Our gait lab wants a suit that you wear like clothing and that helps both hips and both knees to bend and straighten while people walk, climb stairs, squat and lunge. We'll need about ten a year. Each hip and knee should get up to 15 N m, and all of it at up to 500 degrees a second. With the power off, nobody should need more than 2 N m to move a joint. The hips have to go from 35 degrees back to 115 forward and the knees from straight to 115. The leg must still swing out 25 degrees and turn 25 degrees each way. A runaway controller must never push a knee more than 6 degrees past straight.

The first size is for a 920 mm waist, 340 mm across the hips, thighs 170 mm thick at the top and calves 115 mm. Hip to knee varies from 385 to 425 mm. Everything rides on the wearer, with no supply lead: aim for 7 kg in all, and two hours of mixed use. It should run on the 20 V, 3 Ah slide-on drill batteries we already own (115 x 75 mm). It also carries our control computer (85 x 56 mm) and the learning coprocessor (100 x 80 mm, with its own 5 V supply). Hard parts can't be wider than 600 mm, or the arms hit them. The wearer needs a stop within reach of one hand, and the computers must keep logging after it's hit. Cloth has to come off for washing between subjects. It's all indoors and dry, apart from sweat.

A small robotics prototype shop will build it. They have no water jet and can't lay up composites, and at ten a year nobody will make mould tools.

# The design

## What the numbers ask for

Four joints need 15 N m each, yet must turn freely when dead. That rules the drive. The leg also moves in two ways that we don't power, outward swing and twist, and the frame must follow both while it stays stiff in the plane of the torque. Knee torque enters the shank as a pair of forces: 15 N m over the 235 mm from cuff to last strap is 64 N.

## Where the torque comes from

| Option | At the brief's limits | Verdict |
|---|---|---|
| Motors in the pack, cables to the joints | 15 N m on a 40 mm radius is a 375 N pull; sheath friction and stretch blur the torque | out |
| Small motor, 50:1 gearing | 2 N m at the joint leaves 0.04 N m for drag at the motor, before the gears' own friction | out |
| Large flat motor, 9:1, on the joint | 2 N m at the joint leaves 0.22 N m for drag at the motor | chosen |

One planetary stage (sun 12, three planets 42, ring 96 teeth, module 0.5) gives 1 + 96/12 = 9. It sits inside the stator, so the actuator is 98 mm across and only 38.5 mm thick. All four are alike.

- **Torque:** 15/9 = 1.67 N m at the motor, which gives 2.2 N m peak. The joint's 9 N m rating asks for 1.0 of the motor's steady 1.1 N m.
- **Current:** at 100 rpm/V the motor makes 0.095 N m/A, so peak torque takes about 18 A before losses. The driver gives 30 A.
- **Speed:** 20 V x 100 rpm/V / 9 = 222 rpm, or 1,330 degrees a second without load. At 500 degrees a second the shaft delivers 15 x 8.7 = 131 W, of the 12 A x 20 V = 240 W that the driver may draw.
- **Planet pins:** 15 N m / (3 x 13.5 mm) = 370 N each, on needle bearings.
- **Output:** a 40 x 52 x 7 thin-section bearing carries the carrier and the side moment of the limb.

## A thigh that bends one way only

Hinges for swing and twist would be the usual answer. In a strut 52 mm wide, a swing hinge sees 15 N m / 0.05 m = 300 N at each end, its play is lost motion, and twist needs another bearing. A flat plate does both jobs with no bearing.

The upper thigh plate is 2 mm thick. At the shortest setting, 76 mm lie free between actuator and first bridge. Thirty degrees of swing then strain its faces by 1 mm x 0.524/76 mm = 0.7% on average, and a little more where it is narrowest. Aluminium would see 70 GPa x 0.7% = 490 MPa, which bends 6061 for good and soon tires 7075. Phenolic laminate should spring back, and the shop can cut it flat. In its own plane the 51.6 mm tongue sees 15,000/(2 x 51.6²/6) = 17 MPa.

The tongue slides under the lower plate, in two guides 100.5 mm apart; 15 N m passed between the plates puts 149 N on each. Pins in slots allow 50 mm of travel, so hip to knee runs from 380 to 430 mm. The guides and pad bridges are only 10 mm long, to leave the plates free to twist.

## Pelvis, shank and clothing

The pelvic orthosis carries both hip torques to the belt and the pack. It is a closed double wall with 2 mm skins and inner webs; an open shell of the same weight would twist far more.

The shank strut is 5 mm thick along its middle and tapers from 68 to 30 mm. Between the strap slots at 115 mm, 47 mm of width remain, 3.7 mm thick at the edges: at most 15,000/(3.7 x 47²/6) = 11 MPa. A padded cuff meets the shin.

Trousers with non-stretch panels at thigh and shank take the straps' pull. Knit seat and knees let the joints bend. Thigh straps and hip tabs end in quick-release snaps, the seat has two sewn-on snap fasteners, and the shank straps pull out of their slots, so the cloth comes off for washing.

A bonded pad carries one subject's sweat to the next. So the thigh's 3 mm foam has a loop face and peels off 1 mm hook tape. For the same reason, covers that close with hook-and-loop lie round the pack's straps, from the pack to just above the pendant's loop.

## Stops that don't trust the controller

Each hip meets a polyurethane buffer at -40 and at 130 degrees. The knee swings freely until straight. There a lug meets a harder buffer, and 5 degrees further on an aluminium horn.

At 2,000 rpm the 56 g magnet ring holds about 2.2 J, and the rotor about 2.6 J. The buffer should take that just before the horn, but the gears may then see 78 N m. Shank and foot aren't in that sum: 15 N m over 115 degrees can put 30 J into them, so lug, horn and straps have to be worked out for that before release. The strut's head is a cup that keeps fingers away from lug and buffers.

## Pieces and how they are made

| Pieces | Material | Process | What it asks of the shape |
|---|---|---|---|
| Orthosis, struts, cuffs, guides, bridges, pad posts, holders, tray, clamps, lead ducts | PA12 | powder printing | powder exits; layers along the span |
| Gear housing, motor shell, driver cover | aluminium 6061-T6, anodised | turned, then milled | bearing seats in one chucking; each shell bored to its own housing |
| Rotor bell, planet carrier, planet cage | aluminium 7075-T6 | turned, then milled | round bodies, through holes |
| Sun, planets | 16MnCr5 | turned, hobbed, case-hardened, ground | room for the hob to run out |
| Ring gear | 42CrMo4 at 30 HRC | turned, broached | teeth right through |
| Hip mounts, knee adapters, stop blocks | aluminium 6061-T6 | milled from plate | flat steps |
| Thigh plates | phenolic laminate | cut flat | outline and holes only |
| Resistor plate | aluminium 6061-T6 | cut from sheet, tapped | flat |
| Belt, straps, trouser panels | fabric | cut flat, sewn | flat patterns |
| Pads at thigh and cuff | foam, loop-faced at the thigh | cut flat | even thickness |
| Power board | FR4 | etched, routed | bay beside the computer's inlet |

None of these needs a mould. We buy motors, drivers, bearings, snaps, buckle, hook tape, daypack, strap covers, battery docks, inertial units and pressure insoles.

## Power, stop and cables

Two drill batteries feed the rail through separate fuses and ideal diodes, so neither charges the other. Braking current can't return to them. A chopper burns it in two 1 ohm resistors: 2 x 23.4²/1 = 1,095 W, against an estimated 1,030 W from four joints at once, still to be tested.

The stop pendant hangs on the right shoulder strap. Its two contacts drop two relays in series, which feed only the legs, so both computers stay on. A power bank feeds the coprocessor.

The CAN board's lead has the power board's only plug and socket of 2 mm pitch (JST PH). With a plug like a leg's it would fit that leg's socket too, and put battery voltage on the bus.

One harness a leg leaves the pack's bottom, passes a coupling and hangs in a loop round the hip. A second sleeve bows down the thigh, which gives the slide its slack.

## Assembly and service

1. Build each actuator from the housing up: output bearing, ring gear, stator, carrier, planets, cage, rotor, lead duct, shell, driver, cover.
2. Screw on plates and stops, then guides, adapters, strut and cuff. Push the tongue in, fit its pins, bond on the hook tape and press the thigh pad onto it.
3. Screw both legs to the orthosis, then the loaded pack.
4. Clamp the belt, snap on the trousers and close the straps.

Batteries slide 58 mm up off their docks and lift out through the zipper.

## Check against the brief

| Target | Verdict |
|---|---|
| 15 N m at each joint | met by motor and gearing; to be tested on the leg |
| Full torque to 500 degrees/s | to be tested; estimated limit 600 |
| Under 2 N m unpowered | to be tested |
| Hip -35 to 115, knee 0 to 115 degrees | met at the stops: -40 to 130, and 0 to 130; slack of harness and cloth at full bend to be tested, and whether the knee still comes straight once its buffer moves in |
| 25 degrees out, 25 of twist each way | laid out for 30; laminate to be tested. Outward swing is missed on the wearer: the plate bends 98 mm below the hip's axis and lies about 110 mm outside the joint, so at 25 degrees the thigh stands 98 x sin 25 + 110 x (1 - cos 25) = 52 mm out from the plate's line. The bend must be laid out anew |
| Knee at most 6 degrees past straight | missed until the stops are set: the actuator's metal stop is at 5, and fit and straps add their play. Only 1 degree is left for it, so buffer and horn must move in together by the play measured unpowered, which keeps the buffer's stroke. A runaway is then to be tested, only on a dummy leg |
| Hip to knee 385 to 425 mm | met with the leg straight down: 380 to 430; missed at 25 degrees out, which shortens the frame by 110 x sin 25 - 98 x (1 - cos 25) = 37 mm, while a wearer of 385 mm has 5 mm left. Slots and free length must change with the bend |
| First size: waist, hips, thighs, calves | laid out to them; fit to be tested |
| Sweat | to be tested: drivers and plugs aren't sealed |
| Hard parts within 600 mm | met with the legs straight down: 511 mm over the knee covers' markers; missed with a leg swung far out. May the knees pass 600 mm there? |
| 7 kg | missed: about 7.8 kg estimated. Will the lab take that? A battery and dock less save only 0.5 kg |
| Two hours | missed at the 10 A planned for running, which empties the batteries in 36 minutes; 2 x 3 Ah at 18 V on average, or 108 Wh, allow a mean of 54 W, and mixed use is to be tested. May the lab swap in charged pairs, one battery after the other so that the computer stays on, four pairs for two hours? |
| One-hand stop, computers stay on | met |
| Washable cloth | met for the trousers, the thigh pads and the covers over the shoulders; the belt takes four screws; missed for the bonded cuff pads, and for the shoulder straps' webbing and their padded ends below the covers, which stay on |
| Own batteries and computers | met in size: places for 115 x 75, 85 x 56 and 100 x 80 mm; the docks must be matched to the lab's make of battery, which we have to ask |
| Ten a year, no moulds | met |

Weak spots, all still open:

- The orthosis gives about 5 mm at a hip under 15 N m, which softens the torque. Can the lab's control allow for it, or must the skins be thicker?
- The harness loops reach about 635 mm across, 35 mm too much, and can snag an arm. Elastic keepers on the orthosis must hold them inside 600 mm, with slack for the hip's full range. Their places, their pull and the loops' length have to be worked out on a leg that is moved through that range.
- After a runaway into a knee stop, gears and needle bearings need inspection. Can the lab spare the suit for that? If not, they must be made stronger.

Still open, and not yet in the model that follows:

- Holding up its release: the new places of the knee's buffer and horn, the strength of lug, horn and straps against a swinging shank, the thigh plates' bend and slide, and the harness keepers.
- Before a second subject: hook tape under the cuff pads. The foam's thickness and the tape's hold in the curved cuff have to be worked out. The shoulder straps' padded ends and webbing need washable covers too.

design.py (build123d, millimetres) builds the pieces and their assembly, and ends with product, the parts list, where each made piece names the folder of its shop programs. Its other words: bodies: what moves as one, the first standing still; joins: how the copies of a body hold; joints: a tree, each at 0 in the pose drawn; stops: copies that meet at the end of a range; couples: gears, screws, belts and cables; cables: drawn only; order: each copy with the way it comes from, and how far; show: about six seconds of the product at work; stands: false if it is held, hung or bolted down; slings: cloth or cord fast to two bodies; limbs: a latch, tab or flap that bends as part of its piece; yearly: how many are made in a year; spec: the ratings, loads, sizes and flows of such a product; drives: what moves each axis; balances: it walks, flies, swims or balances. Part 1 of 4:

FILE: design.py
"""Hip and knee exosuit: four geared actuators on semi-rigid leg frames, worn over load-bearing trousers, with an electronics pack."""

import functools
import math

from build123d import *


RIGHT, LEFT = 1, -1
SIDES = (RIGHT, LEFT)
HIP_ANGLE = {RIGHT: -20, LEFT: 77}  # flexion, from standing straight
KNEE_ANGLE = {RIGHT: 74, LEFT: 80}
HIP_RANGE, KNEE_RANGE = (-40, 130), (0, 130)
ABDUCTION_RANGE, TWIST_RANGE, SLIDE_RANGE = (-5, 30), (-30, 30), (-40, 10)
HIP_HEIGHT = 568
THIGH, SHANK = 420, 360  # hip to knee; knee to the strut's tip
OVER_ACTUATORS = 470

ACT_R, BODY_Z, TOP_Z, OUTPUT_Z = 49, 27, 37.5, -1
MOUNT_R, MOUNT_COUNT = 42.5, 8  # M3, on both faces
OUTPUT_R, OUTPUT_COUNT = 14, 6  # M4
EDGE = 0.4  # lead-in chamfers
LOOSE, SLIP, TIGHT = 0.08, 0.05, 0.01  # a side: the cover; the adapters' pilots and bonded seats; press fits
REGISTER = 0.015  # a side: each shell is bored to its own housing, which keeps the rotor's two bearings within 3 minutes of arc
MAIN_FIT, FRONT_FIT, REAR_FIT = (0.01, 0.03), (0, 0.01), (0.01, 0.01)  # bearings' interference, inside and outside; all seats in aluminium take retaining compound too
FLANGE_Z, WEB_Z, RIM_Z, RIM_R, SPIGOT_R = 1, 2, 6, 39.5, 47  # gear housing
LIP_R, HUB_R, HUB_SHOULDER_R = 24.5, 29, 30.5
MAIN_BEARING, FRONT_BEARING, REAR_BEARING = (40, 52, 7), (4, 9, 4), (12, 21, 5)  # bore, outside, width
GEAR_Z = FLANGE_Z + MAIN_BEARING[2]  # behind the output bearing
MODULE, PRESSURE_ANGLE, SHIFT, BACKLASH = 0.5, 20, 0.3, 0.04
SUN_TEETH, PLANET_TEETH, RING_TEETH, PLANETS = 12, 42, 96, 3
RATIO = 1 + RING_TEETH / SUN_TEETH
PLANET_R = MODULE * (SUN_TEETH + PLANET_TEETH) / 2
RING_R, RING_WIDE, RING_TIP_R = 27, 8, 23.5
RING_PIN, RING_PIN_R, RING_PIN_Z, RING_PIN_ANGLES = (1.5, 4), 24.9, 14, (0, 90, 180, 270)  # radial, each behind a tooth
RING_PIN_SEAT_D, RING_NOTCH, RING_PLAY, TOOTH_LEAD = 1.55, 1.6, 0.02, 0.5  # the teeth's ends are chamfered, to find their gaps
CARRIER_Z, CARRIER_COLLAR_R, SUN_RELIEF_R = 8.8, 21.5, 3.7
MAIN_SEAT_R, FRONT_SEAT_R, REAR_SEAT_R = ((size[1] - fit[1]) / 2 for size, fit in ((MAIN_BEARING, MAIN_FIT), (FRONT_BEARING, FRONT_FIT), (REAR_BEARING, REAR_FIT)))
NEEDLE_BEARING, PIN_D, PIN_SEAT_D, PIN_SLIP_D, PIN_LONG, PIN_Z = (4, 8, 8), 4, 3.97, 4.03, 24, -4.5
PLANET_Z, PLANET_WIDE, PLANET_HUB_R = 9, 5, 5.5
CAGE_Z, CAGE_THICK, CAGE_R, CAGE_BORE, POST_R, POST_D = 17.2, 2.5, 21, 15, 16.5, 7.5
SUN_SHANK_D, SUN_FROM, SUN_TO, SUN_END = 5, 9.8, 16.5, 26
SUN_KNURL_TO, SUN_FLOAT = 20, 0.3  # the shank's straight knurl; the rear bearing alone locates the rotor
SUN_TIP, SUN_PILOT_D = -0.8, 3.9  # the pilot is in its bearing before the magnets reach the stator
STACK_Z, STACK, STATOR_R, SLOTS, POLES, AIR_GAP = 8.5, 8, 40, 36, 42, 0.5
MAGNET_Z, MAGNET_HIGH, IRON_R, IRON_THICK = 8, 9, 42.5, 1
BELL_RIM_Z, BELL_WEB_Z, BELL_LIP_Z, BELL_Z, BELL_RIM_R = 18.5, 20.3, 21.5, 22.3, 40.5
BELL_BOSS_R, BELL_COLLAR_R, BELL_WINDOW_R, BELL_WINDOW_D, BELL_WINDOWS = 6, 7.2, 26, 21, 6
ROOF_Z, BAY_FLOOR_Z, BAY_Z, BAY_R, BAY_PILOT_R = 24, 25.5, 31, 26, 31.5  # the driver's bay on the motor shell
REAR_BOSS_R, REAR_LIP_R, REAR_LIP = 12.5, 9.5, 0.8
BAY_WINDOW_R, BAY_WINDOW_D, BAY_WINDOWS = 19.3, 10, 6
ENCODER_MAGNET, ENCODER_Z = (6, 3), 26.3
SINK, SHELL_SCREW_Z, SHELL_SCREW_ANGLES = 0.1, 3.8, (22.5, 112.5, 202.5, 292.5)
DRIVER_R, DRIVER_THICK = 31, 1
COVER_R, COVER_TOP, COVER_EDGE, COVER_SCREW_R, COVER_SCREWS = 33, 1.2, 1, 28.7, 4
NOTCH_WIDE, NOTCH_R, NOTCH_CORNER = 24, 18, 3.5  # for the plugs
POWER_SOCKET_X, CAN_SOCKET_X, SOCKET_Y = -4.5, 6.2, -29.5
PHASE_WAY, PHASE_D, PHASE_PITCH, PHASE_RISE_R = 150, 1.2, 1.4, 19  # the three phase leads, and where they come up through the driver
PHASE_TURN, PHASE_RUN, PLUG_TRAVEL = 30, 12, 8  # from there they run past the angle sensor to their plug, which leaves their bend free when it is drawn
DUCT_FROM, DUCT_TO, DUCT_BEND_X, DUCT_BEND_Z, DUCT_BEND_R = 39.5, 24.5, 42.3, (7.7, 21.5), 3.6  # their way round the rotor
DUCT_WIDE, DUCT_WALL, DUCT_ROOM, DUCT_GROOVE, DUCT_PLAY = 6.6, 0.8, 0.7, 8, 0.1
FACE_Y = OVER_ACTUATORS / 2 - TOP_Z

# ---- Leg frames. X is forward on the right leg and backward on the left, Y runs up the limb, Z outboard.
PLATE = 2
OUTPUT_HOLE_D, ADAPTER_BOSS_R, ADAPTER_Z, ADAPTER_THICK, ADAPTER_R, ADAPTER_SCREW_R = 47, 21.5, -5, 5, 33, 28
ADAPTER_SCREWS, ADAPTER_RIM_Z, ADAPTER_BORE, ADAPTER_PIN_D = 6, FLANGE_Z, 14, 4.1  # the rim holds the output bearing's inner ring against the carrier's collar
SEAT_Z = ADAPTER_Z - ADAPTER_THICK  # where orthosis and shank strut bear
EYE_AT, EYE_D, EYE_BORE, EYE_NECK = 74, 27, 20, 11
STOP_R, STOP_HIGH, STOP_LEDGE = (35, ACT_R), 7.5, (2.5, 7)  # end stops under each actuator; the ledge's height, and its length at the hip
BUFFER_SIZE, BUFFER_FROM = (9, 15, 5), 36.2  # a hip's buffer gives 2 mm at 15 N m
# A knee swings freely until the leg is straight, and there meets its buffer, which takes a runaway rotor's energy.
# The buffer's stroke ends KNEE_CUSHION degrees further on, metal on metal, within what a sound knee overextends.
KNEE_BUFFER_SIZE, KNEE_CUSHION = (10, 10, 5), 5
KNEE_BUFFER_TURN, KNEE_SHOULDER, BULGE_ROOM, LUG_ROOT = 65, -3, 1.5, 3.5  # it lies square to the radius so far round from the block's middle, its shoulder so far off that line
GUARD_R, GUARD_WALL, GUARD_GAP, GUARD_CORNER = 51.5, 1.8, 0.7, 4  # the strut's head is a cup that shuts lug and buffers in
HIP_SWEEP, KNEE_SWEEP = HIP_RANGE[1] - HIP_RANGE[0], KNEE_RANGE[1] - KNEE_RANGE[0]  # from buffer to buffer
HIP_STOP_TURN, LUG_TURN = 180 - sum(HIP_RANGE) / 2, 180 - KNEE_RANGE[1] + KNEE_SWEEP / 2  # at mid-sweep, eye and lug point away from their stop blocks
EAR, EAR_R = (36, -50), 8
TONGUE_HALF, TONGUE_FROM, TONGUE_END, FLEX_AT, TWIST_AT = 25.8, 96, 324, 98, 352
LOWER_FROM, LOWER_TO = 140, 334  # the lower plate's broad part
BRIDGE_LONG, BRIDGE_THICK, BRIDGE_PLAY, GUIDE_LIP, GROOVE_DEEP, GUIDE_PLAY, THIGH_PAD = 10, 8, 0.8, 2.5, 4, 0.25, 3
PAD_HOOK, PAD_HOOK_LONG, PAD_HOOK_X = 1, 188, 19.5  # the loop-faced thigh pad peels off two strips of hook tape: their thickness, length and place
KNEE_STEP = GUIDE_LIP + PLATE  # the knee actuator lies this much further out than the hip's
LOWER_HALF, NECK_HALF, SCREW_ROW = 35, 28, 31
THIGH_STRAPS, BRIDGES, GUIDES, PAD_POSTS = (170, 237, 304), (170, 237, 270.5), (203.5, 304), (147, 327)  # each is a pair of screws
STOP_PINS, STOP_PIN_D, SLOT_WIDE = (213, 280), 5, 6
SNAP_HIGH, SNAP_WIDE, SNAP_SHEET, LOOP_PIVOT, LOOP_Z, LOOP_LONG, LOOP_WIRE = 3, 16, 1.5, 7.5, 3, 11, 3  # strap snap, and the wire loop that swings in it
LOOP_REACH, LOOP_SWING = LOOP_PIVOT + LOOP_LONG, {1: 34, -1: 84}  # on the thigh each loop hangs in line with its strap: front, rear
IMU_AT, IMU_SCREW_X, IMU_SIZE, IMU_EAR, HOLDER_THICK, HOLDER_FOOT = 73, 18.5, (26, 28, 14), 3, 3.5, 1.5
IMU_FOOT, IMU_FOOT_D, IMU_LIFT = (24, -55), 9, 6  # on the thigh the holder stands between the ears, and reaches out over the part that bends
TEE_FROM, TEE_SIZE, TEE_Z, TEE_TILT, SHELF_THICK = 94, (20, 30, 11), 13.5, ABDUCTION_RANGE[1], 5  # it leans out as far as the thigh bends
CHEEK_THICK, CHEEK_HIGH = 3, 11.5
STRUT_THICK, STRUT_HALF, STRUT_TIP_R, STRUT_TAPER_FROM, CROWN_FROM, CROWN_R = 5, 34, 15, 130, 96, 230
STRUT_KINK, STRUT_LEAN = 147, 5.5  # the blade leans in with the calf
STRUT_Z = SEAT_Z - STRUT_THICK
SHANK_STRAPS, CUFF_STRAP, BAR_D, STRAP_SLOT = (115, 180, 245, 310), 75, 6, (4, 26)
CUFF_FROM, CUFF_TO, CUFF_WALL, CUFF_PAD, CUFF_SPAN, SADDLE_BACK = 52, 93, 5, 5, (38, 170), 24
CUFF_SCREWS = [(x, y) for x in (-19.5, 19.5) for y in (-58, -87)]
THIGH_MARKER, SHANK_MARKER, COVER_MARKER = (14, -253), 215, (15, 0)

# ---- Trousers. Knit seat and knees tuck under the sleeves of thigh and shank.
CLOTH, WEBBING, STRAP_WIDE, STITCH = 0.8, 1.2, 25, 0.2  # a seam draws the layers together by STITCH
THIGH_TAPER, THIGH_AHEAD, THIGH_SIDE_Z = 5.5, 24, -9.5
THIGH_TOP, THIGH_TOP_R, THIGH_TOP_SLANT, THIGH_HEM, THIGH_KNIT = 135, 86, 22, 345, 50
SHANK_AXIS_Z, CALF_R, SHANK_TOP, SHANK_HEM, SHANK_SEAM, ZIPPER_GAP = -76.5, 58, 60, 348, 62, 0.3  # the seams lie so many degrees from the outer side
STRAP_RETURN, REAR_RETURN, STRAP_SEWN = 104, 132, 14  # degrees round the leg from its outer side; the sewn end reaches so much further
HOOK_LONG, HOOK_THICK = 40, 1.6  # hook tape and loop tape
HIP_TABS = {"front": (1, 50, 118), "rear": (-1, 54, 150)}  # way, heading from the thigh's line, where it meets the sleeve
WAIST_X, WAIST_R, WAIST_FLAT, WAIST_FROM, WAIST_TOP = 24, 108, 60, 66, 116
PELVIS_ROWS = [(WAIST_FROM, -84, 132, 168), (36, -108, 131, 167), (0, -116, 131, 167), (-40, -108, 130, 162), (-74, -80, 112, 138), (-96, -36, 68, 84)]  # height, back, front, half width
KNEE_REACHES, KNEE_WAIST = (0, 3, 11, 16), 9  # the sections that bound thigh, knee and calf; the knee is so much narrower, a side
KNEE_FOLDS, FOLD_PITCH, FOLD_THICK, FOLD_R, FOLD_ROOT, FOLD_RISE = 3, 11, 7, 42, 1.5, 0.25  # the folds behind a bent knee give the straight one its length; they rise so much a degree
GROIN_TUCK, GROIN_Z, GROIN_EDGE = 15, -15, 2  # so does the tuck between belly and raised thigh: its width, its floor and its edge's radius
SEAT_TUCK = 215  # the seat's legs end this far down the thigh
KNEE_TUCK = (20, 8)  # the knee reaches so far into the sleeves of thigh and calf
KNEE_EASE, SEAT_EASE, CROTCH = 70, 90, (32, 92)  # the flat patterns: spare length over kneecap and buttock; the crotch's points, front and back

# ---- Pelvis and pack, from the middle of the hip axis.
PAD, BELT_WIDE, BELT_Z, PAD_END_Y = 5, 38, 90, 64  # the pads are spacer fabric
BAND_R = WAIST_R + PAD + WEBBING / 2 - STITCH  # the middle of the band that runs round them
BACK_X = WAIST_X - BAND_R - WEBBING / 2
ORTHOSIS_BACK, ORTHOSIS_SKIN, ORTHOSIS_LAND, ORTHOSIS_CORNER, WING_R = 12, 2, 5, 80, 52  # a closed double wall, thickest in its corners
ORTHOSIS_WEBS = (42, 122, 160, 205, 260)  # heights
POWDER_HOLE_D, POWDER_HOLES = 8, [(-40, 76), (-44, 112), (-45, 141), (-55, 182), (-62, 232), (-70, 290)]  # inside, to each chamber: degrees round from the side, height
ORTHOSIS_HALF = FACE_Y + SEAT_Z
ORTHOSIS_ROWS = [(95, ORTHOSIS_HALF), (150, 183), (210, 171), (270, 160), (330, 154)]  # height, half width
CRADLE_R, CRADLE_Y, CRADLE_FLARE = 117, 62, (10, 15, 182)  # its inside follows the belt, and widens below it to this height, centre and half width
CRADLE_X = BACK_X + CRADLE_R
WING_FRONT, WING_BACK = [(0, 97), (-42, 185), (-68, 260), (-74, 322)], [(-83, 86), (-91, 116)]  # its edges from the side
WING_RIM, WING_RIDGE, RIM_HIGH = 14, [(-34, 56), (-38, 170)], 1.5
BACK_ARCH = [(60, 117), (112, 110), (142, 86), (160, 46), (166, -30)]  # its lower edge from behind: half width, height
BELT_CLAMP_TURN, BELT_CLAMP, BELT_SCREW_PITCH = -30, (BELT_WIDE, 20, 3), 20  # on each wing, so many degrees round from the side
SEAT_SNAPS, SEAT_SNAP_D = [(-40, BELT_Z), (40, BELT_Z)], 15
BELT_PATCH = (STRAP_WIDE, BELT_WIDE)
PACK_X, PACK_WALL = BACK_X - ORTHOSIS_BACK, 1.5
PACK_ROWS = [(135, 30, 72), (150, 54, 92), (185, 68, 103), (225, 77, 107), (305, 97, 114), (372, 114, 119), (430, 124, 120), (500, 118, 113), (545, 92, 97), (568, 40, 62)]  # height, depth, half width
SHOULDER_PATH = [(PACK_X - 8, 505), (-76, 556), (-38, 590), (17, 601), (68, 568), (108, 508), (124, 445), (122, 385)]
SHOULDER_Y, SHOULDER_SPLAY, SHOULDER_WIDE, SHOULDER_PAD = 58, 9, 52, 8
SHOULDER_COVER = (-92, 452)  # the washable cover begins at this x, and ends in front at this height, above the pendant's loop
GUSSET_Y, GUSSET = 90, [(0, 150), (112, 226), (108, 248), (60, 246), (0, 290)]  # at each lower corner of the pack: reach and height
COUPLING_SIZE, COUPLINGS = (16, 10, 30), {RIGHT: ((-166, -132, 76), (-2, -5, -5)), LEFT: ((-120, 114, 88), (1, 6, -2))}  # in each leg's harness: middle and heading
PENDANT_X, PENDANT_Y, PENDANT_FROM, PENDANT_TO, PENDANT_D, PENDANT_COLLAR = 146, -98, 350, 488, 26, 24

# ---- Electronics tray. X runs to the wearer's right, Y up, Z to the rear.
TRAY_HALF, TRAY_FROM, TRAY_TO, TRAY_THICK, BOSS_Z, POWER_Z = 94, 158, 470, 3, 9, 12
TRAY_SCREWS = [(way * x, y) for x, y in ((14, 188), (56, 296)) for way in (-1, 1)]
BATTERY_AT, BATTERY_SIZE, DOCK_SIZE, DOCK_SCREWS = [(-39.5, 423), (39.5, 423)], (75, 115, 54), (66, 86, 9), [(0, -48), (0, -8)]
BATTERY_SLIDE = 58  # it slides up so far inside the pack, and then lifts out through the zipper
COMPUTER_AT, COMPUTER_SIZE, COMPUTER_HOLES = (46, 326), (85, 56), [(x, y) for x in (-39, 19) for y in (-24.5, 24.5)]
COPROCESSOR_AT, COPROCESSOR_SIZE, COPROCESSOR_HOLES = (-47, 304), (80, 100), [(x, y) for x in (-33, 25) for y in (-43, 43)]
INLET_AT, INLET_SIZE, USB_C, USB_C_BODY = (-31, -25), (9, 7, 3.2), (8.3, 2.5, 6.5), (12, 6.5, 18)  # the computer's USB-C inlet, and its plug's nose and body
HEADER_AT, HEADER_SIZE, HEADER_PITCH, HEADER_PIN, HEADER_COLUMNS = (-10, 24.5), (51, 5, 2.5), 2.54, (0.64, 8), 20
CONTROL_COLUMNS, CONTROL_PLUG_HIGH = 4, 14  # the enable and state lead takes pins 33 to 40; pin 39 is cut off, and keys it
POWER_AT, POWER_SIZE, POWER_BAY = (31, 233), (120, 118), (60, 42)  # the bay in its upper left corner leaves the computer's inlet free
POWER_HOLES = [(-55.5, -54.5), (11.5, -54.5), (55.5, -54.5), (-55.5, 12.5), (55.5, -6), (-3, 12.5), (4.5, 54.5), (55.5, 54.5), (-55.5, -12)]
SINK_AT, SINK_SIZE, SINK_HOLES = (-61, 208), (56, 84, 2.5), [(x, y) for x in (-23, 23) for y in (-37, 37)]  # the braking resistors' plate, far from the cells
RESISTOR_PITCH, RESISTOR_SIZE, RESISTOR_FOOT, RESISTOR_HOLES = 24, (15, 50, 15), 2, [(-10.7, -19.85), (10.7, 19.85)]
BANK_AT, BANK_SIZE, BANK_CORNER, BANK_STRAP_WIDE = (-94, 416), (22, 92, 52), 4, 12  # on edge beside the batteries, its ports up, right under the zipper
BANK_PORT, BANK_PLUG = 15, (7, 18, 15)  # outlet and charging inlet lie so far to each side of the strap
POCKET_DEEP, POCKET_WALL, POCKET_FLOOR, POCKET_PLAY = 50, 2, 4, 0.4
SWITCH_SIZE, SWITCH_PANEL, SWITCH_TAB, SWITCH_BOX = (13, 19, 12), 1.5, 7, (18, 25, 24)  # the main switch, in a box on the bank's pocket
TRAY_WINDOWS = [((46, 326), 70, 34), ((-47, 326), 36, 34), ((58, 236), 44, 90), ((0, 217), 44, 34), (SINK_AT, 34, 70), *(((x + aside, y - 12), 20, 84) for x, y in BATTERY_AT for aside in (-21, 21))]
HARNESS_D, RELIEF_BORE, RELIEF_SIZE, RELIEF_SCREW_X, CLAMP_THICK, RIB = 7, 6.5, (27, 12, 35), 9.5, 3, 3
PCB, HAT_GAP = 1.6, 12
POWER_PORTS = {"battery left": (19.5, 52), "battery right": (40.5, 52), "leg left": (-11, -44), "leg right": (34, -44), "brake 1": (-54, -23), "brake 2": (-54, -36),
               "switch": (-45, 12), "5 V": (-34, 12), "stop": (-18, 12), "CAN": (55, -40), "control": (55, -22)}
SWITCH_PINS = (-2.5, 2.5)  # the main switch's wires take the outer pins of the board's only three-pole socket, JST XH
POWER_CORNER, POWER_HOLE_D = 3, 3.2

# ---- The wearer's shoes, which carry the insoles. Rows: from the heel, half width, sole, height of the upper.
SHOE_ROWS = [(0, 16, 18, 44), (12, 31, 23, 68), (45, 40, 24, 82), (100, 42, 22, 98), (140, 46, 19, 70), (177, 51, 16, 44), (215, 52, 15, 35), (255, 46, 13, 31), (285, 32, 12, 24), (300, 13, 10, 12)]
BALL_AT, BALL_LONG, TOE_SPRING = 177, 57, 8
EYELETS, EYELET_Y, EYELET_D, LACE_WIDE, LACE_HIGH = (118, 132, 146, 160), 20, 8, 3.5, 2
HEEL = {RIGHT: (-617, 213.4, 74), LEFT: (306, 27.2, 3)}  # x and z of the heel, and how far it is raised, in degrees
INSOLE = 3

BOTTOM = (Align.CENTER, Align.CENTER, Align.MIN)
TOP = (Align.CENTER, Align.CENTER, Align.MAX)


def sin(degrees):
    return math.sin(math.radians(degrees))


def cos(degrees):
    return math.cos(math.radians(degrees))


def tan(degrees):
    return math.tan(math.radians(degrees))


def polar(radius, degrees):
    return radius * cos(degrees), radius * sin(degrees)


def circle_of(radius, count, start=0):
    return [polar(radius, start + 360 * k / count) for k in range(count)]


MOUNT_HOLES = circle_of(MOUNT_R, MOUNT_COUNT)
PIN_HOLES = circle_of(PLANET_R, PLANETS)
POST_HOLES = circle_of(POST_R, PLANETS, 60)
OUTPUT_HOLES = circle_of(OUTPUT_R, OUTPUT_COUNT, 30)
COVER_HOLES = circle_of(COVER_SCREW_R, COVER_SCREWS, 45)
ADAPTER_HOLES = circle_of(ADAPTER_SCREW_R, ADAPTER_SCREWS, 30)
ADAPTER_SCREW_HOLES, ADAPTER_PIN_HOLES = circle_of(OUTPUT_R, OUTPUT_COUNT), circle_of(PLANET_R, PLANETS, 90)
IMU_HOLES = [(-IMU_SCREW_X, -IMU_AT), (IMU_SCREW_X, -IMU_AT)]
IMU_FEET = [(-IMU_FOOT[0], IMU_FOOT[1]), IMU_FOOT]
SUNK = {2: (4.5, 2.4), 3: (6.8, 3.4), 4: (9, 4.5)}  # ISO 10642 screws: countersink and clearance hole


# ---- Where the links lie
PELVIS = Pos(0, 0, HIP_HEIGHT)
TRAY = PELVIS * Plane((PACK_X - PACK_WALL, 0, 0), x_dir=(0, -1, 0), z_dir=(-1, 0, 0)).location
BLADE = Pos(0, -STRUT_KINK, STRUT_Z) * Rot(STRUT_LEAN, 0, 0) * Pos(0, STRUT_KINK, -STRUT_Z)  # the shank strut below its kink
TEE = Pos(0, -TEE_FROM, TEE_Z) * Rot(-TEE_TILT, 0, 0) * Pos(0, -TEE_SIZE[1] / 2)  # on an inertial unit's holder
SHIN = Plane((0, 0, SHANK_AXIS_Z), x_dir=(0, 0, 1), z_dir=(0, 1, 0))  # across the shank: x outboard, y to +X
THIGH_APEX = THIGH_TOP + THIGH_TOP_R / sin(THIGH_TAPER)  # where the thigh's cone would end


def hip(side):
    return PELVIS * Plane((0, -side * FACE_Y, 0), x_dir=(side, 0, 0), z_dir=(0, -side, 0)).location


def thigh(side):
    return hip(side) * Rot(0, 0, side * HIP_ANGLE[side])


def knee(side):
    return thigh(side) * Pos(0, -THIGH, KNEE_STEP)


def shank(side):
    return knee(side) * Rot(0, 0, -side * KNEE_ANGLE[side])


def thigh_cone(side):
    """In the thigh's frame: the apex of the sleeve's cone, z up its axis, x outboard. The cone's outer side runs along the strut."""
    up = Vector(0, cos(THIGH_TAPER), -sin(THIGH_TAPER))
    return Plane((side * THIGH_AHEAD, -THIGH_APEX, THIGH_SIDE_Z - CLOTH), x_dir=(0, sin(THIGH_TAPER), cos(THIGH_TAPER)), z_dir=up).location


def thigh_section(down):
    """The knit's outside so far below the hip: centre's Z, half depth and half width."""
    along = THIGH_APEX - down
    half_width = along * tan(2 * THIGH_TAPER) / 2
    return THIGH_SIDE_Z - CLOTH - half_width, along * sin(THIGH_TAPER) / math.sqrt(cos(2 * THIGH_TAPER)), half_width


def calf_radius(down):
    return CALF_R - max(down - STRUT_KINK, 0) * tan(STRUT_LEAN)


# ---- Shapes that several pieces share
def turned(profile):
    """A body of revolution about z from (radius, z) corners."""
    with BuildPart() as body:
        with BuildSketch(Plane.XZ):
            Polygon(*profile, align=None)
        revolve(axis=Axis.Z)
    return body.part


def ring(inner, outer, low, high):
    return turned([(inner, low), (outer, low), (outer, high), (inner, high)])


def rod(diameter, low, high):
    return Solid.make_cylinder(diameter / 2, high - low, Plane.XY.offset(low))


def countersink(size, depth):
    """The room of a countersunk screw: its head's top at z = 0, its shank toward -z."""
    head, hole = SUNK[size][0] / 2, SUNK[size][1] / 2
    return turned([(0, 1), (head, 1), (head, 0), (hole, hole - head), (hole, -depth), (0, -depth)])


def even(rows, count):
    """Rows at even steps, on curves through the given ones that never overshoot them."""
    steps = [math.dist(a[:3], b[:3]) for a, b in zip(rows, rows[1:])]
    rates = [[(v - u) / h for u, v in zip(a, b)] for a, b, h in zip(rows, rows[1:], steps)]
    slopes = [rates[0], *([2 * p * q / (p + q) if p * q > 0 else 0 for p, q in zip(a, b)] for a, b in zip(rates, rates[1:])), rates[-1]]
    out = []
    for i in range(count):
        s, k = i * sum(steps) / (count - 1), 0
        while k < len(steps) - 1 and s > steps[k]:
            s, k = s - steps[k], k + 1
        t, h = s / steps[k], steps[k]
        out.append([(1 + 2 * t) * (1 - t) ** 2 * a + t * (1 - t) ** 2 * h * p + t * t * (3 - 2 * t) * b + t * t * (t - 1) * h * q for a, b, p, q in zip(rows[k], rows[k + 1], slopes[k], slopes[k + 1])])
    return out


def arch(plane, half_width, high, full, foot=0):
    """A section with a flat foot and a rounded crown; full is 2 for an ellipse and more for a squarer one."""
    turns = (0, 10, 25, 45, 65, 90, 115, 135, 155, 170, 180)
    reach = [(abs(cos(a)) ** full + abs(sin(a)) ** full) ** (-1 / full) for a in turns]
    points = [(half_width * r * cos(a), foot + (high - foot) * r * sin(a)) for r, a in zip(reach, turns)]
    crown = Edge.make_spline([Vector(p) for p in points], parameters=[a / 180 for a in turns])
    return plane * Face(Wire([crown, Edge.make_line(points[-1], points[0])]))


def oval(plane, half_x, half_y):
    """An elliptical section that starts on the plane's x axis."""
    return plane * Face(Wire([Edge.make_spline([Vector(half_x * cos(a), half_y * sin(a)) for a in range(0, 360, 15)], periodic=True, parameters=list(range(25)))]))


def lofted(sections):
    with BuildPart() as body:
        loft(sections)
    return body.part


def wrap(circles, first, last):
    """A band's middle line round circles (centre, radius: + if it turns left), from one heading to another: (centre, radius, heading in, turn)."""
    headings = [first]
    for (a, ra), (b, rb) in zip(circles, circles[1:]):
        headings.append(math.degrees(math.atan2(b[1] - a[1], b[0] - a[0]) + math.asin((ra - rb) / math.dist(a, b))))
    return [(c, r, a, (b - a) % 360 if r > 0 else -((a - b) % 360)) for (c, r), a, b in zip(circles, headings, [*headings[1:], last])]


def on_arc(arc, part, aside=0):
    """The point so far through an arc of a band, and so far to the right of its middle line."""
    centre, radius, heading, turn = arc
    return Vector(centre) + Vector(sin(heading + part * turn), -cos(heading + part * turn)) * (radius + aside)


def band(arcs, thick, wide):
    """Webbing or padding laid along those arcs and their tangents, its width along z."""
    with BuildPart() as strip:
        with BuildSketch():
            with BuildLine():
                for aside in (-thick / 2, thick / 2):
                    for arc in arcs:
                        ThreePointArc(*(on_arc(arc, part, aside) for part in (0, 0.5, 1)))
                    for before, after in zip(arcs, arcs[1:]):
                        Line(on_arc(before, 1, aside), on_arc(after, 0, aside))
                for arc, part in ((arcs[0], 0), (arcs[-1], 1)):
                    Line(on_arc(arc, part, -thick / 2), on_arc(arc, part, thick / 2))
            make_face()
        extrude(amount=wide / 2, both=True)
    return strip.part


def mirrored(part, plane=Plane.YZ):
    with BuildPart() as other:
        add(mirror(part, plane, mode=Mode.PRIVATE))
    return other.part


# ---- Trousers. All panels are cut flat, the left leg's as the mirror image of the right one's, and are joined by flatlock seams, which take no allowance.
def thigh_girth(down):
    return math.pi * sum(thigh_section(down)[1:])


def knee_pattern():
    """Either knee, flat: x round the leg from the kneecap to the seam in the hollow, y up from the knee's axis."""
    ends = ((thigh_girth(THIGH_HEM - KNEE_TUCK[0]) / 2, THIGH - THIGH_HEM + KNEE_TUCK[0], KNEE_EASE / 2), (math.pi * CALF_R, -SHANK_TOP - KNEE_TUCK[1], -KNEE_EASE / 2))
    with BuildSketch() as flat:
        with BuildLine():
            for half, y, ease in ends:
                ThreePointArc((-half, y), (0, y + ease), (half, y))
            for way in (-1, 1):
                top, bottom = ((way * half, y) for half, y, _ in ends)
                ThreePointArc(top, (way * math.pi * (CALF_R - KNEE_WAIST / 2), 0), bottom)
        make_face()
    return flat.face()


def seat_pattern(side):
    """Half of the seat, flat and from outside: x round the body from its side, y up from the hip axis."""
    _, back, front, half_width = min(PELVIS_ROWS, key=lambda row: abs(row[0]))
    hips, hem = half_width + (math.pi / 4 - 0.5) * (front - back), thigh_girth(SEAT_TUCK) / 2
    waist = math.sqrt((math.pi * WAIST_R + 2 * WAIST_FLAT) ** 2 - SEAT_EASE ** 2) / 2
    tops = [(side * waist, WAIST_TOP), (-side * waist, WAIST_TOP + SEAT_EASE)]
    feet = [(side * ((CROTCH[0] - CROTCH[1]) / 2 + way * hem), -SEAT_TUCK) for way in (1, -1)]
    with BuildSketch() as flat:
        with BuildLine():
            for way, reach, top, foot in zip((side, -side), CROTCH, tops, feet):
                rise = Line(top, (way * hips, PELVIS_ROWS[-1][0] + 1.5 * reach))  # the centre seam
                fork = TangentArc(rise @ 1, (way * (hips + reach), PELVIS_ROWS[-1][0]), tangent=rise % 1)
                Line(fork @ 1, foot)  # the inseam
            Line(*tops)
            Line(*feet)
        make_face()
    return flat.face()


def thigh_form(grow, top, bottom):
    """The thigh's cone between two stations of its outer side, in the cone's frame; grow is measured from the knit's outside."""
    low, high = ((THIGH_APEX - down) * cos(THIGH_TAPER) for down in (bottom, top))
    return turned([(0, low), *((z * tan(THIGH_TAPER) + grow / cos(THIGH_TAPER), z) for z in (low, high)), (0, high)])


def thigh_sleeve():
    """The top dips toward the inseam; the hem is square to the leg."""
    with BuildPart() as sleeve:
        add(thigh_form(CLOTH, THIGH_TOP - 60, THIGH_HEM))
        add(thigh_form(0, THIGH_TOP - 70, THIGH_HEM + 10), mode=Mode.SUBTRACT)
        top = Plane.XY.offset((THIGH_APEX - THIGH_TOP) * cos(THIGH_TAPER)).rotated((0, -THIGH_TOP_SLANT, 0))
        split(bisect_by=top, keep=Keep.BOTTOM)
    return sleeve.part


def thigh_knit_wedge():
    with BuildPart() as wedge:
        with BuildSketch():
            Polygon((0, 0), polar(200, -THIGH_KNIT), polar(200, THIGH_KNIT), align=None)
        extrude(amount=THIGH_APEX)
    return wedge.part


def make_thigh_woven_panel(way):
    """From the knit to the inseam."""
    with BuildPart() as panel:
        add(thigh_sleeve())
        add(thigh_knit_wedge(), mode=Mode.SUBTRACT)
        split(bisect_by=Plane((0, 0, 0), z_dir=(0, way, 0)))
    return panel.part


def make_thigh_knit_panel():
    with BuildPart() as panel:
        add(thigh_sleeve())
        add(thigh_knit_wedge(), mode=Mode.INTERSECT)
    return panel.part


def shank_form(grow, past=0):
    """Calf and shin about their own axis, in the shank's frame; grow is measured from the knit's outside."""
    with BuildPart() as form:
        with BuildSketch(Plane.XY.offset(SHANK_AXIS_Z)):
            stations = (SHANK_TOP - past, STRUT_KINK, SHANK_HEM + past)
            Polygon((0, -stations[0]), *((calf_radius(down) + grow, -down) for down in stations), (0, -stations[-1]), align=None)
        revolve(axis=Axis((0, 0, SHANK_AXIS_Z), (0, 1, 0)))
    return form.part


def shank_panel(cloth, part, way=0):
    """A part of the sleeve: the knit lies between the side seams, the woven cloth beyond them; way picks the half before or behind the zipper."""
    with BuildPart() as panel:
        add(shank_form(CLOTH))
        add(shank_form(0, 5), mode=Mode.SUBTRACT)
        with BuildSketch(SHIN.offset(-SHANK)):
            Polygon((0, 0), polar(4 * CALF_R, -SHANK_SEAM), polar(4 * CALF_R, SHANK_SEAM), align=None)
        extrude(amount=SHANK, mode=Mode.INTERSECT if cloth == "knit" else Mode.SUBTRACT)
        split(bisect_by=Plane.XZ.offset(STRUT_KINK), keep=Keep.BOTTOM if part == "calf" else Keep.TOP)
        if way:
            split(bisect_by=Plane((way * ZIPPER_GAP, 0, 0), z_dir=(way, 0, 0)))
    return panel.part


def make_shank_knit_panel():
    return shank_panel("knit", "shank")


def make_calf_knit_panel():
    return shank_panel("knit", "calf")


def make_shank_woven_panel(way):
    """Below the calf: part of a cone."""
    return shank_panel("woven", "shank", way)


def make_calf_woven_panel():
    """Round the calf: part of a cylinder, which serves on both sides of the zipper."""
    return shank_panel("woven", "calf", 1)


def make_shank_zipper():
    with BuildPart() as zipper:
        add(shank_form(CLOTH + 0.8))
        with Locations((0, -SHANK / 2, SHANK_AXIS_Z - CALF_R)):
            Box(12, SHANK, CALF_R, mode=Mode.INTERSECT)  # the tapes
        with BuildPart(mode=Mode.PRIVATE) as coil:
            add(shank_form(CLOTH + 1.8))
            with Locations((0, -SHANK / 2, SHANK_AXIS_Z - CALF_R)):
                Box(4, SHANK, CALF_R, mode=Mode.INTERSECT)
        add(coil.part)
        with Locations((0, 16 - SHANK_HEM, SHANK_AXIS_Z - calf_radius(SHANK_HEM - 16) - 2)):
            Box(8, 16, 5)  # the slider
        add(shank_form(CLOTH, 5), mode=Mode.SUBTRACT)
    return zipper.part


def knee_form(angle, grow):
    """A right knee bent by that angle, in the thigh's frame, running on into both sleeves."""
    lower = Pos(0, -THIGH, KNEE_STEP) * Rot(0, 0, -angle)
    lines = []
    for way, pull in ((1, 80), (-1, 12)):  # over the kneecap; through the hollow
        above = [Vector(THIGH_AHEAD + way * thigh_section(down)[1], -down) for down in (THIGH_HEM - 40, THIGH_HEM + 4)]
        below = [Vector(tuple((lower * Pos(way * CALF_R, -down)).position)[:2]) for down in (SHANK_TOP - 4, SHANK_TOP + 70)]
        bend = Edge.make_bezier(above[1], above[1] + (above[1] - above[0]).normalized() * pull, below[0] + (below[0] - below[1]).normalized() * pull, below[0])
        lines.append(Wire([Edge.make_line(*above), bend, Edge.make_line(*below)]))
    sections = []
    for k in range(KNEE_REACHES[-1] + 1):
        part = k / KNEE_REACHES[-1]
        front, back = (line @ part for line in lines)
        z, _, half_width = thigh_section(-(front.Y + back.Y) / 2)
        blend = (1 - cos(180 * min(max((part - 0.2) / 0.35, 0), 1))) / 2
        waist = KNEE_WAIST * sin(180 * min(max((part - 0.16) / 0.5, 0), 1)) ** 2
        middle = (front + back) / 2 + Vector(0, 0, z + blend * (SHANK_AXIS_Z + KNEE_STEP - z))
        plane = Plane(middle, x_dir=(0, 0, 1), z_dir=(back.Y - front.Y, front.X - back.X, 0))
        sections.append(oval(plane, half_width + blend * (CALF_R - half_width) - waist + grow, (front - back).length / 2 + grow))
    hollow = Plane(lines[1].edges().filter_by(GeomType.BEZIER)[0] @ 0.5 + Vector(0, 0, SHANK_AXIS_Z + KNEE_STEP), x_dir=(*polar(-1, -angle / 2), 0), z_dir=(*polar(1, 90 - angle / 2), 0))
    with BuildPart(mode=Mode.PRIVATE) as fold:
        with BuildSketch(Plane.XZ):
            SlotOverall(2 * (FOLD_R + grow), FOLD_THICK + 2 * grow)
            split(bisect_by=Plane.YZ)
        revolve(axis=Axis.Z)
    with BuildPart() as form:
        for first, last in zip(KNEE_REACHES, KNEE_REACHES[1:]):
            loft(sections[first:last + 1])
        with Locations(*(hollow.location * Pos(FOLD_RISE * angle - FOLD_R, 0, (k - (KNEE_FOLDS - 1) / 2) * FOLD_PITCH) * Rot(0, 0, 180) for k in range(KNEE_FOLDS))):
            add(fold.part)
        fillet(form.edges(Select.NEW), FOLD_ROOT - grow)
    return form.part


def knee_knit(angle):
    with BuildPart() as knit:
        add(knee_form(angle, 0))
        add(knee_form(angle, -CLOTH), mode=Mode.SUBTRACT)
        split(bisect_by=Plane.XZ.offset(THIGH_HEM - KNEE_TUCK[0]))
        split(bisect_by=Plane.YZ.offset(-(SHANK_TOP + KNEE_TUCK[1]) * sin(angle) - CALF_R * cos(angle)))
    return knit.part


def make_knee_knit_right():
    return knee_knit(KNEE_ANGLE[RIGHT])


def make_knee_knit_left():
    return mirrored(knee_knit(KNEE_ANGLE[LEFT]))


def seat_form(side, grow):
    """Pelvis and one upper thigh, about the middle of the hip axis; grow is measured from the knit's outside."""
    with BuildPart() as pelvis:
        for k, (z, back, front, half) in enumerate(PELVIS_ROWS):
            with BuildSketch(Plane.XY.offset(z - grow * max(k - 2, 0) / 3)):
                with Locations(((back + front) / 2, 0)):
                    SlotOverall(2 * (half + grow), front - back + 2 * grow, rotation=90)
        loft()
        extrude(pelvis.faces().sort_by(Axis.Z)[-1], WAIST_TOP + 10 - WAIST_FROM)
    low, high = ((THIGH_APEX - down) * cos(THIGH_TAPER) for down in (SEAT_TUCK + 70, THIGH_TOP - 22))
    with BuildPart() as leg:
        with BuildSketch(Plane.XZ):
            with BuildLine():
                hem, groin = ((z * tan(THIGH_TAPER) + grow, z) for z in (low, high))
                crown = (0, high + 150 + grow)
                Polyline(crown, (0, low), hem, groin)
                Bezier(groin, (groin[0] + 3, high + 32), (groin[0] - 22, crown[1]), crown)
            make_face()
        revolve(axis=Axis.Z)
    with BuildPart() as tuck:
        with BuildSketch(Plane.XY.offset(GROIN_Z + grow)):
            with Locations((WAIST_X, 0)):
                SlotCenterToCenter(2 * WAIST_FLAT, 2 * (WAIST_R + GROIN_TUCK - grow), rotation=90)
        extrude(amount=2 * WAIST_TOP)
        fillet(tuck.edges().group_by(Axis.Z)[0], 2 * GROIN_EDGE - grow)
    with BuildPart() as form:
        add(PELVIS.inverse() * thigh(side) * thigh_cone(side) * Rot(0, 0, 180) * leg.part)
        if HIP_ANGLE[side] > 45:
            add(tuck.part, mode=Mode.SUBTRACT)
            fillet(form.edges(Select.NEW), GROIN_EDGE + grow)
        add(pelvis.part)
    return form.part


def seat_knit(side):
    """Half of the seat, from the centre seam; its leg ends inside the thigh's sleeve."""
    end = (PELVIS.inverse() * thigh(side) * Pos(side * THIGH_AHEAD, -SEAT_TUCK)).position
    with BuildPart() as seat:
        add(seat_form(side, 0))
        add(seat_form(side, -CLOTH), mode=Mode.SUBTRACT)
        split(bisect_by=Plane((0, 0, 0), z_dir=(0, -side, 0)))
        split(bisect_by=Plane.XY.offset(WAIST_TOP), keep=Keep.BOTTOM)
        split(bisect_by=Plane(end, z_dir=(0, 0, 1) if HIP_ANGLE[side] < 45 else (-1, 0, 0)))
    return seat.part


def make_seat_knit_right():
    return seat_knit(RIGHT)


def make_seat_knit_left():
    return seat_knit(LEFT)


# ---- Straps, of loop-faced strapping: sewn to the woven panel, led through a loop or slot of the frame, and laid back.
# The hook tape on the free end then grips the strap's own face, wherever it is set.
def strap_arcs(leg, radius, bar, bar_d, reach=STRAP_RETURN):
    """In the strap's frame: x away from the strut, y outboard."""
    lower = radius + WEBBING / 2 - STITCH
    return wrap([(leg, lower), (bar, -(bar_d + WEBBING) / 2), (leg, -lower - WEBBING - HOOK_THICK + 2 * STITCH)], 180 - reach - STRAP_SEWN, -reach)


def thigh_strap_arcs(number, way):
    z, _, half_width = thigh_section(THIGH_STRAPS[number] - STRAP_WIDE / 2)
    bar = Vector(SCREW_ROW + LOOP_PIVOT, KNEE_STEP + LOOP_Z) + Vector(polar(LOOP_LONG, -LOOP_SWING[way]))
    return strap_arcs((way * THIGH_AHEAD, z), half_width + CLOTH - STITCH, (bar.X, bar.Y), LOOP_WIRE, STRAP_RETURN if way > 0 else REAR_RETURN)


def strut_half(down):
    return STRUT_HALF - (STRUT_HALF - STRUT_TIP_R) * max(down - STRUT_TAPER_FROM, 0) / (SHANK - STRUT_TIP_R - STRUT_TAPER_FROM)


def strut_bar(down):
    return strut_half(down + STRAP_SLOT[1] / 2 + 3) - BAR_D / 2 - 0.3, STRUT_Z + BAR_D / 2 + 0.2


def shank_strap_arcs(number):
    down = SHANK_STRAPS[number]
    edge = down - STRAP_WIDE / 2
    if down < STRUT_KINK:
        return strap_arcs((0, SHANK_AXIS_Z), CALF_R + CLOTH, strut_bar(down), BAR_D)
    side_z = STRUT_Z - (STRUT_Z - SHANK_AXIS_Z - CALF_R - CLOTH) * cos(STRUT_LEAN)
    radius = (calf_radius(edge) + CLOTH) / cos(STRUT_LEAN) ** 3 - STITCH
    return strap_arcs((0, side_z - radius), radius, strut_bar(down), BAR_D)


def strap_place(down, way):
    return Plane((0, -down, 0), x_dir=(way, 0, 0), z_dir=(0, -way, 0)).location


def make_thigh_strap(number, way):
    return band(thigh_strap_arcs(number, way), WEBBING, STRAP_WIDE)


def make_shank_strap(number):
    return band(shank_strap_arcs(number), WEBBING, STRAP_WIDE)


def hook_radius(arcs):
    return -arcs[-1][1] - (WEBBING + HOOK_THICK) / 2 + STITCH


HOOK_RADII = {name: round(sum(map(hook_radius, straps)) / len(straps)) for name, straps in
              (("thigh", [thigh_strap_arcs(number, 1) for number in range(3)]), ("calf", [shank_strap_arcs(0), shank_strap_arcs(1)]), ("ankle", [shank_strap_arcs(2), shank_strap_arcs(3)]))}


def make_hook_tape(name):
    """Curved as it lies on the leg; its middle is at the origin, and its back toward +y."""
    radius = HOOK_RADII[name]
    half = math.degrees(HOOK_LONG / 2 / radius)
    return band(wrap([((0, -radius), -radius)], half, -half), HOOK_THICK, STRAP_WIDE)


def hook_place(arcs):
    """Under a strap's free end."""
    centre, _, heading, turn = arcs[-1]
    radius = hook_radius(arcs)
    return Pos(*centre) * Rot(0, 0, heading + turn + math.degrees(HOOK_LONG / 2 / radius)) * Pos(0, radius)


TAB_BEND_R, TAB_RISE, TAB_SHORT = 4, LOOP_WIRE + WEBBING, 4  # the returned end lies so much higher, and ends so much shorter


def hip_tab_lay(which):
    """The tab that runs aslant from an ear to the sleeve: its bar's middle, how far out and by what angle it bends in, and its length beyond."""
    way, heading, lands = HIP_TABS[which]
    bar = Vector(EAR[0] + LOOP_REACH * sin(heading), EAR[1] - LOOP_REACH * cos(heading), LOOP_Z)
    fold = bar.X + STRAP_WIDE / 2 * cos(heading) + 2
    z, _, half_width = thigh_section(lands)
    arcs = wrap([((fold, LOOP_Z - TAB_RISE / 2 - TAB_BEND_R), -TAB_BEND_R), ((way * THIGH_AHEAD, z), -half_width - CLOTH - WEBBING / 2 + STITCH)], 0, 0)
    return bar, fold, -arcs[0][3], (on_arc(arcs[1], 0) - on_arc(arcs[0], 1)).length / sin(heading) + 11


def tab_bend(which, rise, part=1):
    """Carries a tab's layer, which lies so much above the lower one, so far through the bend."""
    _, fold, angle, _ = hip_tab_lay(which)
    hinge = Pos(fold, 0, LOOP_Z - TAB_RISE / 2 - TAB_BEND_R)
    return Pos(0, -math.radians(part * angle) * (TAB_BEND_R + rise) / tan(HIP_TABS[which][1])) * hinge * Rot(0, part * angle, 0) * hinge.inverse()


def hip_tab(which):
    heading = HIP_TABS[which][1]
    bar, fold, _, length = hip_tab_lay(which)
    along, across = Vector(sin(heading), -cos(heading)), Vector(cos(heading), sin(heading)) * STRAP_WIDE / 2
    start = [Vector(bar.X, bar.Y) + across * way for way in (-1, 1)]
    crease = [p + along * ((fold - p.X) / along.X) for p in start]
    with BuildPart() as tab:
        for rise, long in ((0, length), (TAB_RISE, length - TAB_SHORT)):
            flat, end = Plane.XY.offset(LOOP_Z - (TAB_RISE + WEBBING) / 2 + rise), (crease[0] + crease[1]) / 2 + along * long
            with BuildSketch(flat):
                Polygon(start[0], crease[0], crease[1], start[1], align=None)
            section = extrude(amount=WEBBING).faces().sort_by(Axis.X)[-1]
            loft([tab_bend(which, rise, part / 6) * section for part in range(7)])
            with BuildSketch(Plane(tab_bend(which, rise) * flat.location)):
                Polygon(crease[0], end - across, end + across, crease[1], align=None)
            extrude(amount=WEBBING)
        with BuildSketch(Plane(bar, x_dir=along, z_dir=-across)):  # the fold round the bar
            Circle(LOOP_WIRE / 2 + WEBBING)
            Circle(LOOP_WIRE / 2, mode=Mode.SUBTRACT)
            split(bisect_by=Plane.YZ, keep=Keep.BOTTOM)
        extrude(amount=STRAP_WIDE / 2, both=True)
    return tab.part


def make_flat_tape():
    with BuildPart() as tape:
        Box(HOOK_LONG, STRAP_WIDE, HOOK_THICK)
    return tape.part

def tab_tape_place(which, hand, rise):
    """The woven tabs carry hook tape on the returned end, and loop tape opposite."""
    heading = HIP_TABS[which][1]
    bar, fold, _, length = hip_tab_lay(which)
    along = (fold - bar.X) / sin(heading) + length - TAB_SHORT - HOOK_LONG / 2
    height = (rise - TAB_RISE / 2) * (LOOP_WIRE - HOOK_THICK + STITCH / 2) / TAB_RISE
    place = tab_bend(which, rise) * Pos(bar) * Rot(0, 0, heading - 90) * Pos(along, 0, height)
    at, x_dir, z_dir = (Vector(hand * v.X, v.Y, v.Z) for v in (place.position, place.x_axis.direction, place.z_axis.direction))
    return Plane(at, x_dir=x_dir, z_dir=z_dir).location


def make_hip_tab(which, side):
    return hip_tab(which) if side * HIP_TABS[which][0] > 0 else mirrored(hip_tab(which))


# ---- Pelvis
def orthosis_body(inset):
    def plan(half):
        back = PACK_X + inset
        with BuildSketch(mode=Mode.PRIVATE) as outline:
            with Locations((back, 0)):
                Rectangle(200 + inset, 2 * (half - inset), align=(Align.MIN, Align.CENTER))
            fillet(outline.vertices().group_by(Axis.X)[0], ORTHOSIS_CORNER - inset)
        return outline.face()

    with BuildPart() as body:
        loft([Pos(0, 0, z) * plan(half) for z, half in ORTHOSIS_ROWS])
        extrude(body.faces().sort_by(Axis.Z)[0], ORTHOSIS_ROWS[0][0] + WING_R + 5)
    return body.part


def cradle(grow):
    """The wearer's room."""
    low, x, half = CRADLE_FLARE
    with BuildPart() as room:
        for z, centre, radius in ((-2 * WING_R, x, half - CRADLE_Y), (low, x, half - CRADLE_Y), (WAIST_FROM, CRADLE_X, CRADLE_R), (ORTHOSIS_ROWS[-1][0] + 10, CRADLE_X, CRADLE_R)):
            with BuildSketch(Plane.XY.offset(z)):
                with Locations((centre, 0)):
                    SlotCenterToCenter(2 * CRADLE_Y, 2 * (radius + grow), rotation=90)
        loft(ruled=True)
    return room.part


WING_FOOT = polar(WING_R, 198)


def wing_outline(inset):
    """The orthosis from the side; the notch lets a tether through the hip mount's eye."""
    with BuildSketch() as outline:
        with BuildLine():
            front, back = ([(x + way * inset, z + way * inset) for x, z in edge] for way, edge in ((-1, [polar(WING_R, 32), *WING_FRONT]), (1, [WING_FOOT, *WING_BACK])))
            ThreePointArc(back[0], (0, -WING_R), front[0])
            Spline(*front)
            Polyline(front[-1], (PACK_X - 10, front[-1][1]), (PACK_X - 10, back[-1][1]), *back[::-1])
        make_face()
        with Locations(Pos(0, EYE_AT) * Rot(0, 0, 30) * Pos(EYE_BORE, 0)):
            SlotCenterToCenter(2 * EYE_BORE, EYE_BORE + 2 * inset, mode=Mode.SUBTRACT)
    return Plane.XZ * outline.face()


def back_arch(grow):
    """The opening in which the belt shows."""
    with BuildSketch() as opening:
        with BuildLine():
            edge = [(y + grow, z + grow) for y, z in BACK_ARCH]
            Spline(*edge, tangents=((1, 0), (0, -1)))
            Polyline(edge[0], (0, edge[0][1]), (0, edge[-1][1]), edge[-1])
        make_face()
        mirror(about=Plane.YZ)
    return Plane.YZ * opening.face()


def belt_clamp_place(side):
    """On a flat inside the wing: z toward the wearer, x up."""
    out = Vector(sin(BELT_CLAMP_TURN), -side * cos(BELT_CLAMP_TURN))
    return Plane(Vector(CRADLE_X, -side * CRADLE_Y, BELT_Z) + out * (CRADLE_R - 0.4), x_dir=(0, 0, 1), z_dir=-out).location


BELT_SCREWS = [(-BELT_SCREW_PITCH / 2, 0), (BELT_SCREW_PITCH / 2, 0)]
BACKPLATE_INSIDE = Plane.YZ.offset(BACK_X).location


def orthosis_chambers():
    """The room between the skins, less the webs and the solid places round all screws."""
    with BuildPart() as chambers:
        add(orthosis_body(ORTHOSIS_SKIN))
        add(cradle(ORTHOSIS_SKIN), mode=Mode.SUBTRACT)
        extrude(wing_outline(ORTHOSIS_SKIN), FACE_Y, both=True, mode=Mode.INTERSECT)
        extrude(back_arch(ORTHOSIS_SKIN), FACE_Y, both=True, mode=Mode.SUBTRACT)
        split(bisect_by=Plane.XY.offset(ORTHOSIS_WEBS[0]))
        with Locations(*((0, 0, z) for z in ORTHOSIS_WEBS[1:])):
            Box(OVER_ACTUATORS, OVER_ACTUATORS, ORTHOSIS_SKIN, mode=Mode.SUBTRACT)
        add([BACKPLATE_INSIDE * Pos(-x, y) * rod(16, -ORTHOSIS_BACK, 0) for x, y in TRAY_SCREWS], mode=Mode.SUBTRACT)
        add([belt_clamp_place(side) * Pos(x, y) * rod(10, -40, 0) for side in SIDES for x, y in BELT_SCREWS], mode=Mode.SUBTRACT)
    return chambers.part


def make_pelvic_orthosis():
    """Backplate and two wings that sweep down to the hip mounts."""
    with BuildPart(mode=Mode.PRIVATE) as beads:
        with BuildSketch(Plane.XZ):
            with BuildLine():
                Polyline(Vector(WING_FOOT) * 0.6 + Vector(WING_BACK[0]) * 0.4, *WING_BACK, (PACK_X - 10, WING_BACK[-1][1]))
            trace(line_width=2 * WING_RIM)
            with BuildLine():
                Line(*WING_RIDGE)
            trace(line_width=5)
        extrude(amount=FACE_Y, both=True)
        add(orthosis_body(-RIM_HIGH), mode=Mode.INTERSECT)
    with BuildPart() as orthosis:
        add(orthosis_body(0))
        add(beads.part)
        add(cradle(0), mode=Mode.SUBTRACT)
        extrude(wing_outline(0), FACE_Y, both=True, mode=Mode.INTERSECT)
        extrude(back_arch(0), FACE_Y, both=True, mode=Mode.SUBTRACT)
        add(orthosis_chambers(), mode=Mode.SUBTRACT)
        for side in SIDES:
            seat = PELVIS.inverse() * hip(side) * Pos(0, 0, SEAT_Z)
            add(seat * rod(2 * ADAPTER_R + 4, -ORTHOSIS_LAND, 0))  # a flat land for the hip mount
            add([seat * Pos(x, y, -ORTHOSIS_LAND) * Rot(180, 0, 0) * countersink(3, 8).fuse(rod(SUNK[3][0], 0, 20)) for x, y in ADAPTER_HOLES], mode=Mode.SUBTRACT)
            with Locations(belt_clamp_place(side)):
                Box(*BELT_CLAMP[:2], 1.5, align=TOP)
            add([belt_clamp_place(side) * Pos(x, y) * rod(4, -8, 1) for x, y in BELT_SCREWS], mode=Mode.SUBTRACT)  # for M3 inserts
            add([Plane((CRADLE_X, -side * CRADLE_Y, z), z_dir=(sin(turn), -side * cos(turn), 0)).location * rod(POWDER_HOLE_D, CRADLE_R - 5, CRADLE_R + 2 * ORTHOSIS_SKIN) for turn, z in POWDER_HOLES], mode=Mode.SUBTRACT)
        add([BACKPLATE_INSIDE * Pos(-x, y) * countersink(4, ORTHOSIS_BACK + 2) for x, y in TRAY_SCREWS], mode=Mode.SUBTRACT)
    return orthosis.part


PAD_END, PAD_TOP = math.degrees(math.asin((PAD_END_Y - WAIST_FLAT) / WAIST_R)), BELT_Z + BELT_WIDE / 2 + 2
BELT_PADS = {  # rows: degrees round the waist from its side toward the front, lower edge, upper edge
    "back": [(-90, 69, 146), (-66, 68, 144), (-44, 68, 136), (-22, 68, 120), (0, 68, PAD_TOP)],
    "side": [(0, 5, PAD_TOP), (22, 16, PAD_TOP), (44, 42, PAD_TOP), (66, 63, PAD_TOP), (90 - PAD_END, 69, PAD_TOP)],
}
PAD_SECTIONS = 21


def pad_quarter(which):
    """As it would lie on the right half of the waist."""
    return lofted([Plane((WAIST_X + (WAIST_R + PAD / 2) * sin(turn), -WAIST_FLAT - (WAIST_R + PAD / 2) * cos(turn), (low + high) / 2), x_dir=(0, 0, 1), z_dir=(cos(turn), sin(turn), 0)) * Face.make_rect(high - low, PAD)
                   for turn, low, high in even(BELT_PADS[which], PAD_SECTIONS)])


def make_belt_pad_right():
    return pad_quarter("side")


def make_belt_pad_left():
    return mirrored(pad_quarter("side"), Plane.XZ)


def make_belt_pad_back():
    _, low, high = BELT_PADS["back"][0]
    with BuildPart() as pad:
        add(pad_quarter("back"))
        mirror(about=Plane.XZ)
        with BuildSketch(Plane.YZ.offset(WAIST_X - WAIST_R)):
            with Locations((0, (low + high) / 2)):
                Rectangle(2 * WAIST_FLAT, high - low)
            with Locations(*SEAT_SNAPS):
                Circle(SEAT_SNAP_D / 2 + 1, mode=Mode.SUBTRACT)
        extrude(amount=-PAD)
    return pad.part


BAND_SQUEEZED, CLAMP_EDGE = 1, 1.3  # the band under a belt clamp; the radius of the clamp's edges


def belt_band_arcs():
    """From the left pad's end round the back to the right one's; at each wing it leaves the pads to pass behind a clamp."""
    circles = []
    for side in (LEFT, RIGHT):
        edges = [(belt_clamp_place(side) * Pos(0, way * (BELT_CLAMP[1] / 2 - CLAMP_EDGE), WEBBING + CLAMP_EDGE - STITCH / 2)).position for way in (1, -1)]
        waist = ((WAIST_X, -side * WAIST_FLAT), BAND_R)
        circles += [waist, *(((edge.X, edge.Y), CLAMP_EDGE + WEBBING / 2) for edge in sorted(edges, key=lambda edge: side * edge.X)), waist]
    return wrap(circles, 90 + PAD_END, 90 - PAD_END)


def make_belt_band():
    """Carries the belt's pull from the buckle to the wings; the pads only ride on it."""
    with BuildPart() as strip:
        add(Pos(0, 0, BELT_Z) * band(belt_band_arcs(), WEBBING, BELT_WIDE))
        add([belt_clamp_place(side) * Pos(x, y) * rod(SUNK[3][1], -2, 3) for side in SIDES for x, y in BELT_SCREWS], mode=Mode.SUBTRACT)
    return strip.part


def make_belt_patch():
    """Stitched through band and pad in the middle of the back."""
    with BuildPart() as patch:
        Box(*BELT_PATCH, WEBBING, align=BOTTOM)
    return patch.part


def make_belt_clamp():
    with BuildPart() as clamp:
        Box(*BELT_CLAMP, align=BOTTOM)
        fillet(clamp.edges().filter_by(Axis.X), CLAMP_EDGE)
        add([Pos(x, y, BELT_CLAMP[2]) * countersink(3, 5) for x, y in BELT_SCREWS], mode=Mode.SUBTRACT)
    return clamp.part


def make_seat_snap_socket():
    return turned([(0, 0), (SEAT_SNAP_D / 2, 0), (SEAT_SNAP_D / 2, 1), (5, 3.5), (2.5, 3.5), (2.5, 1), (0, 1)])
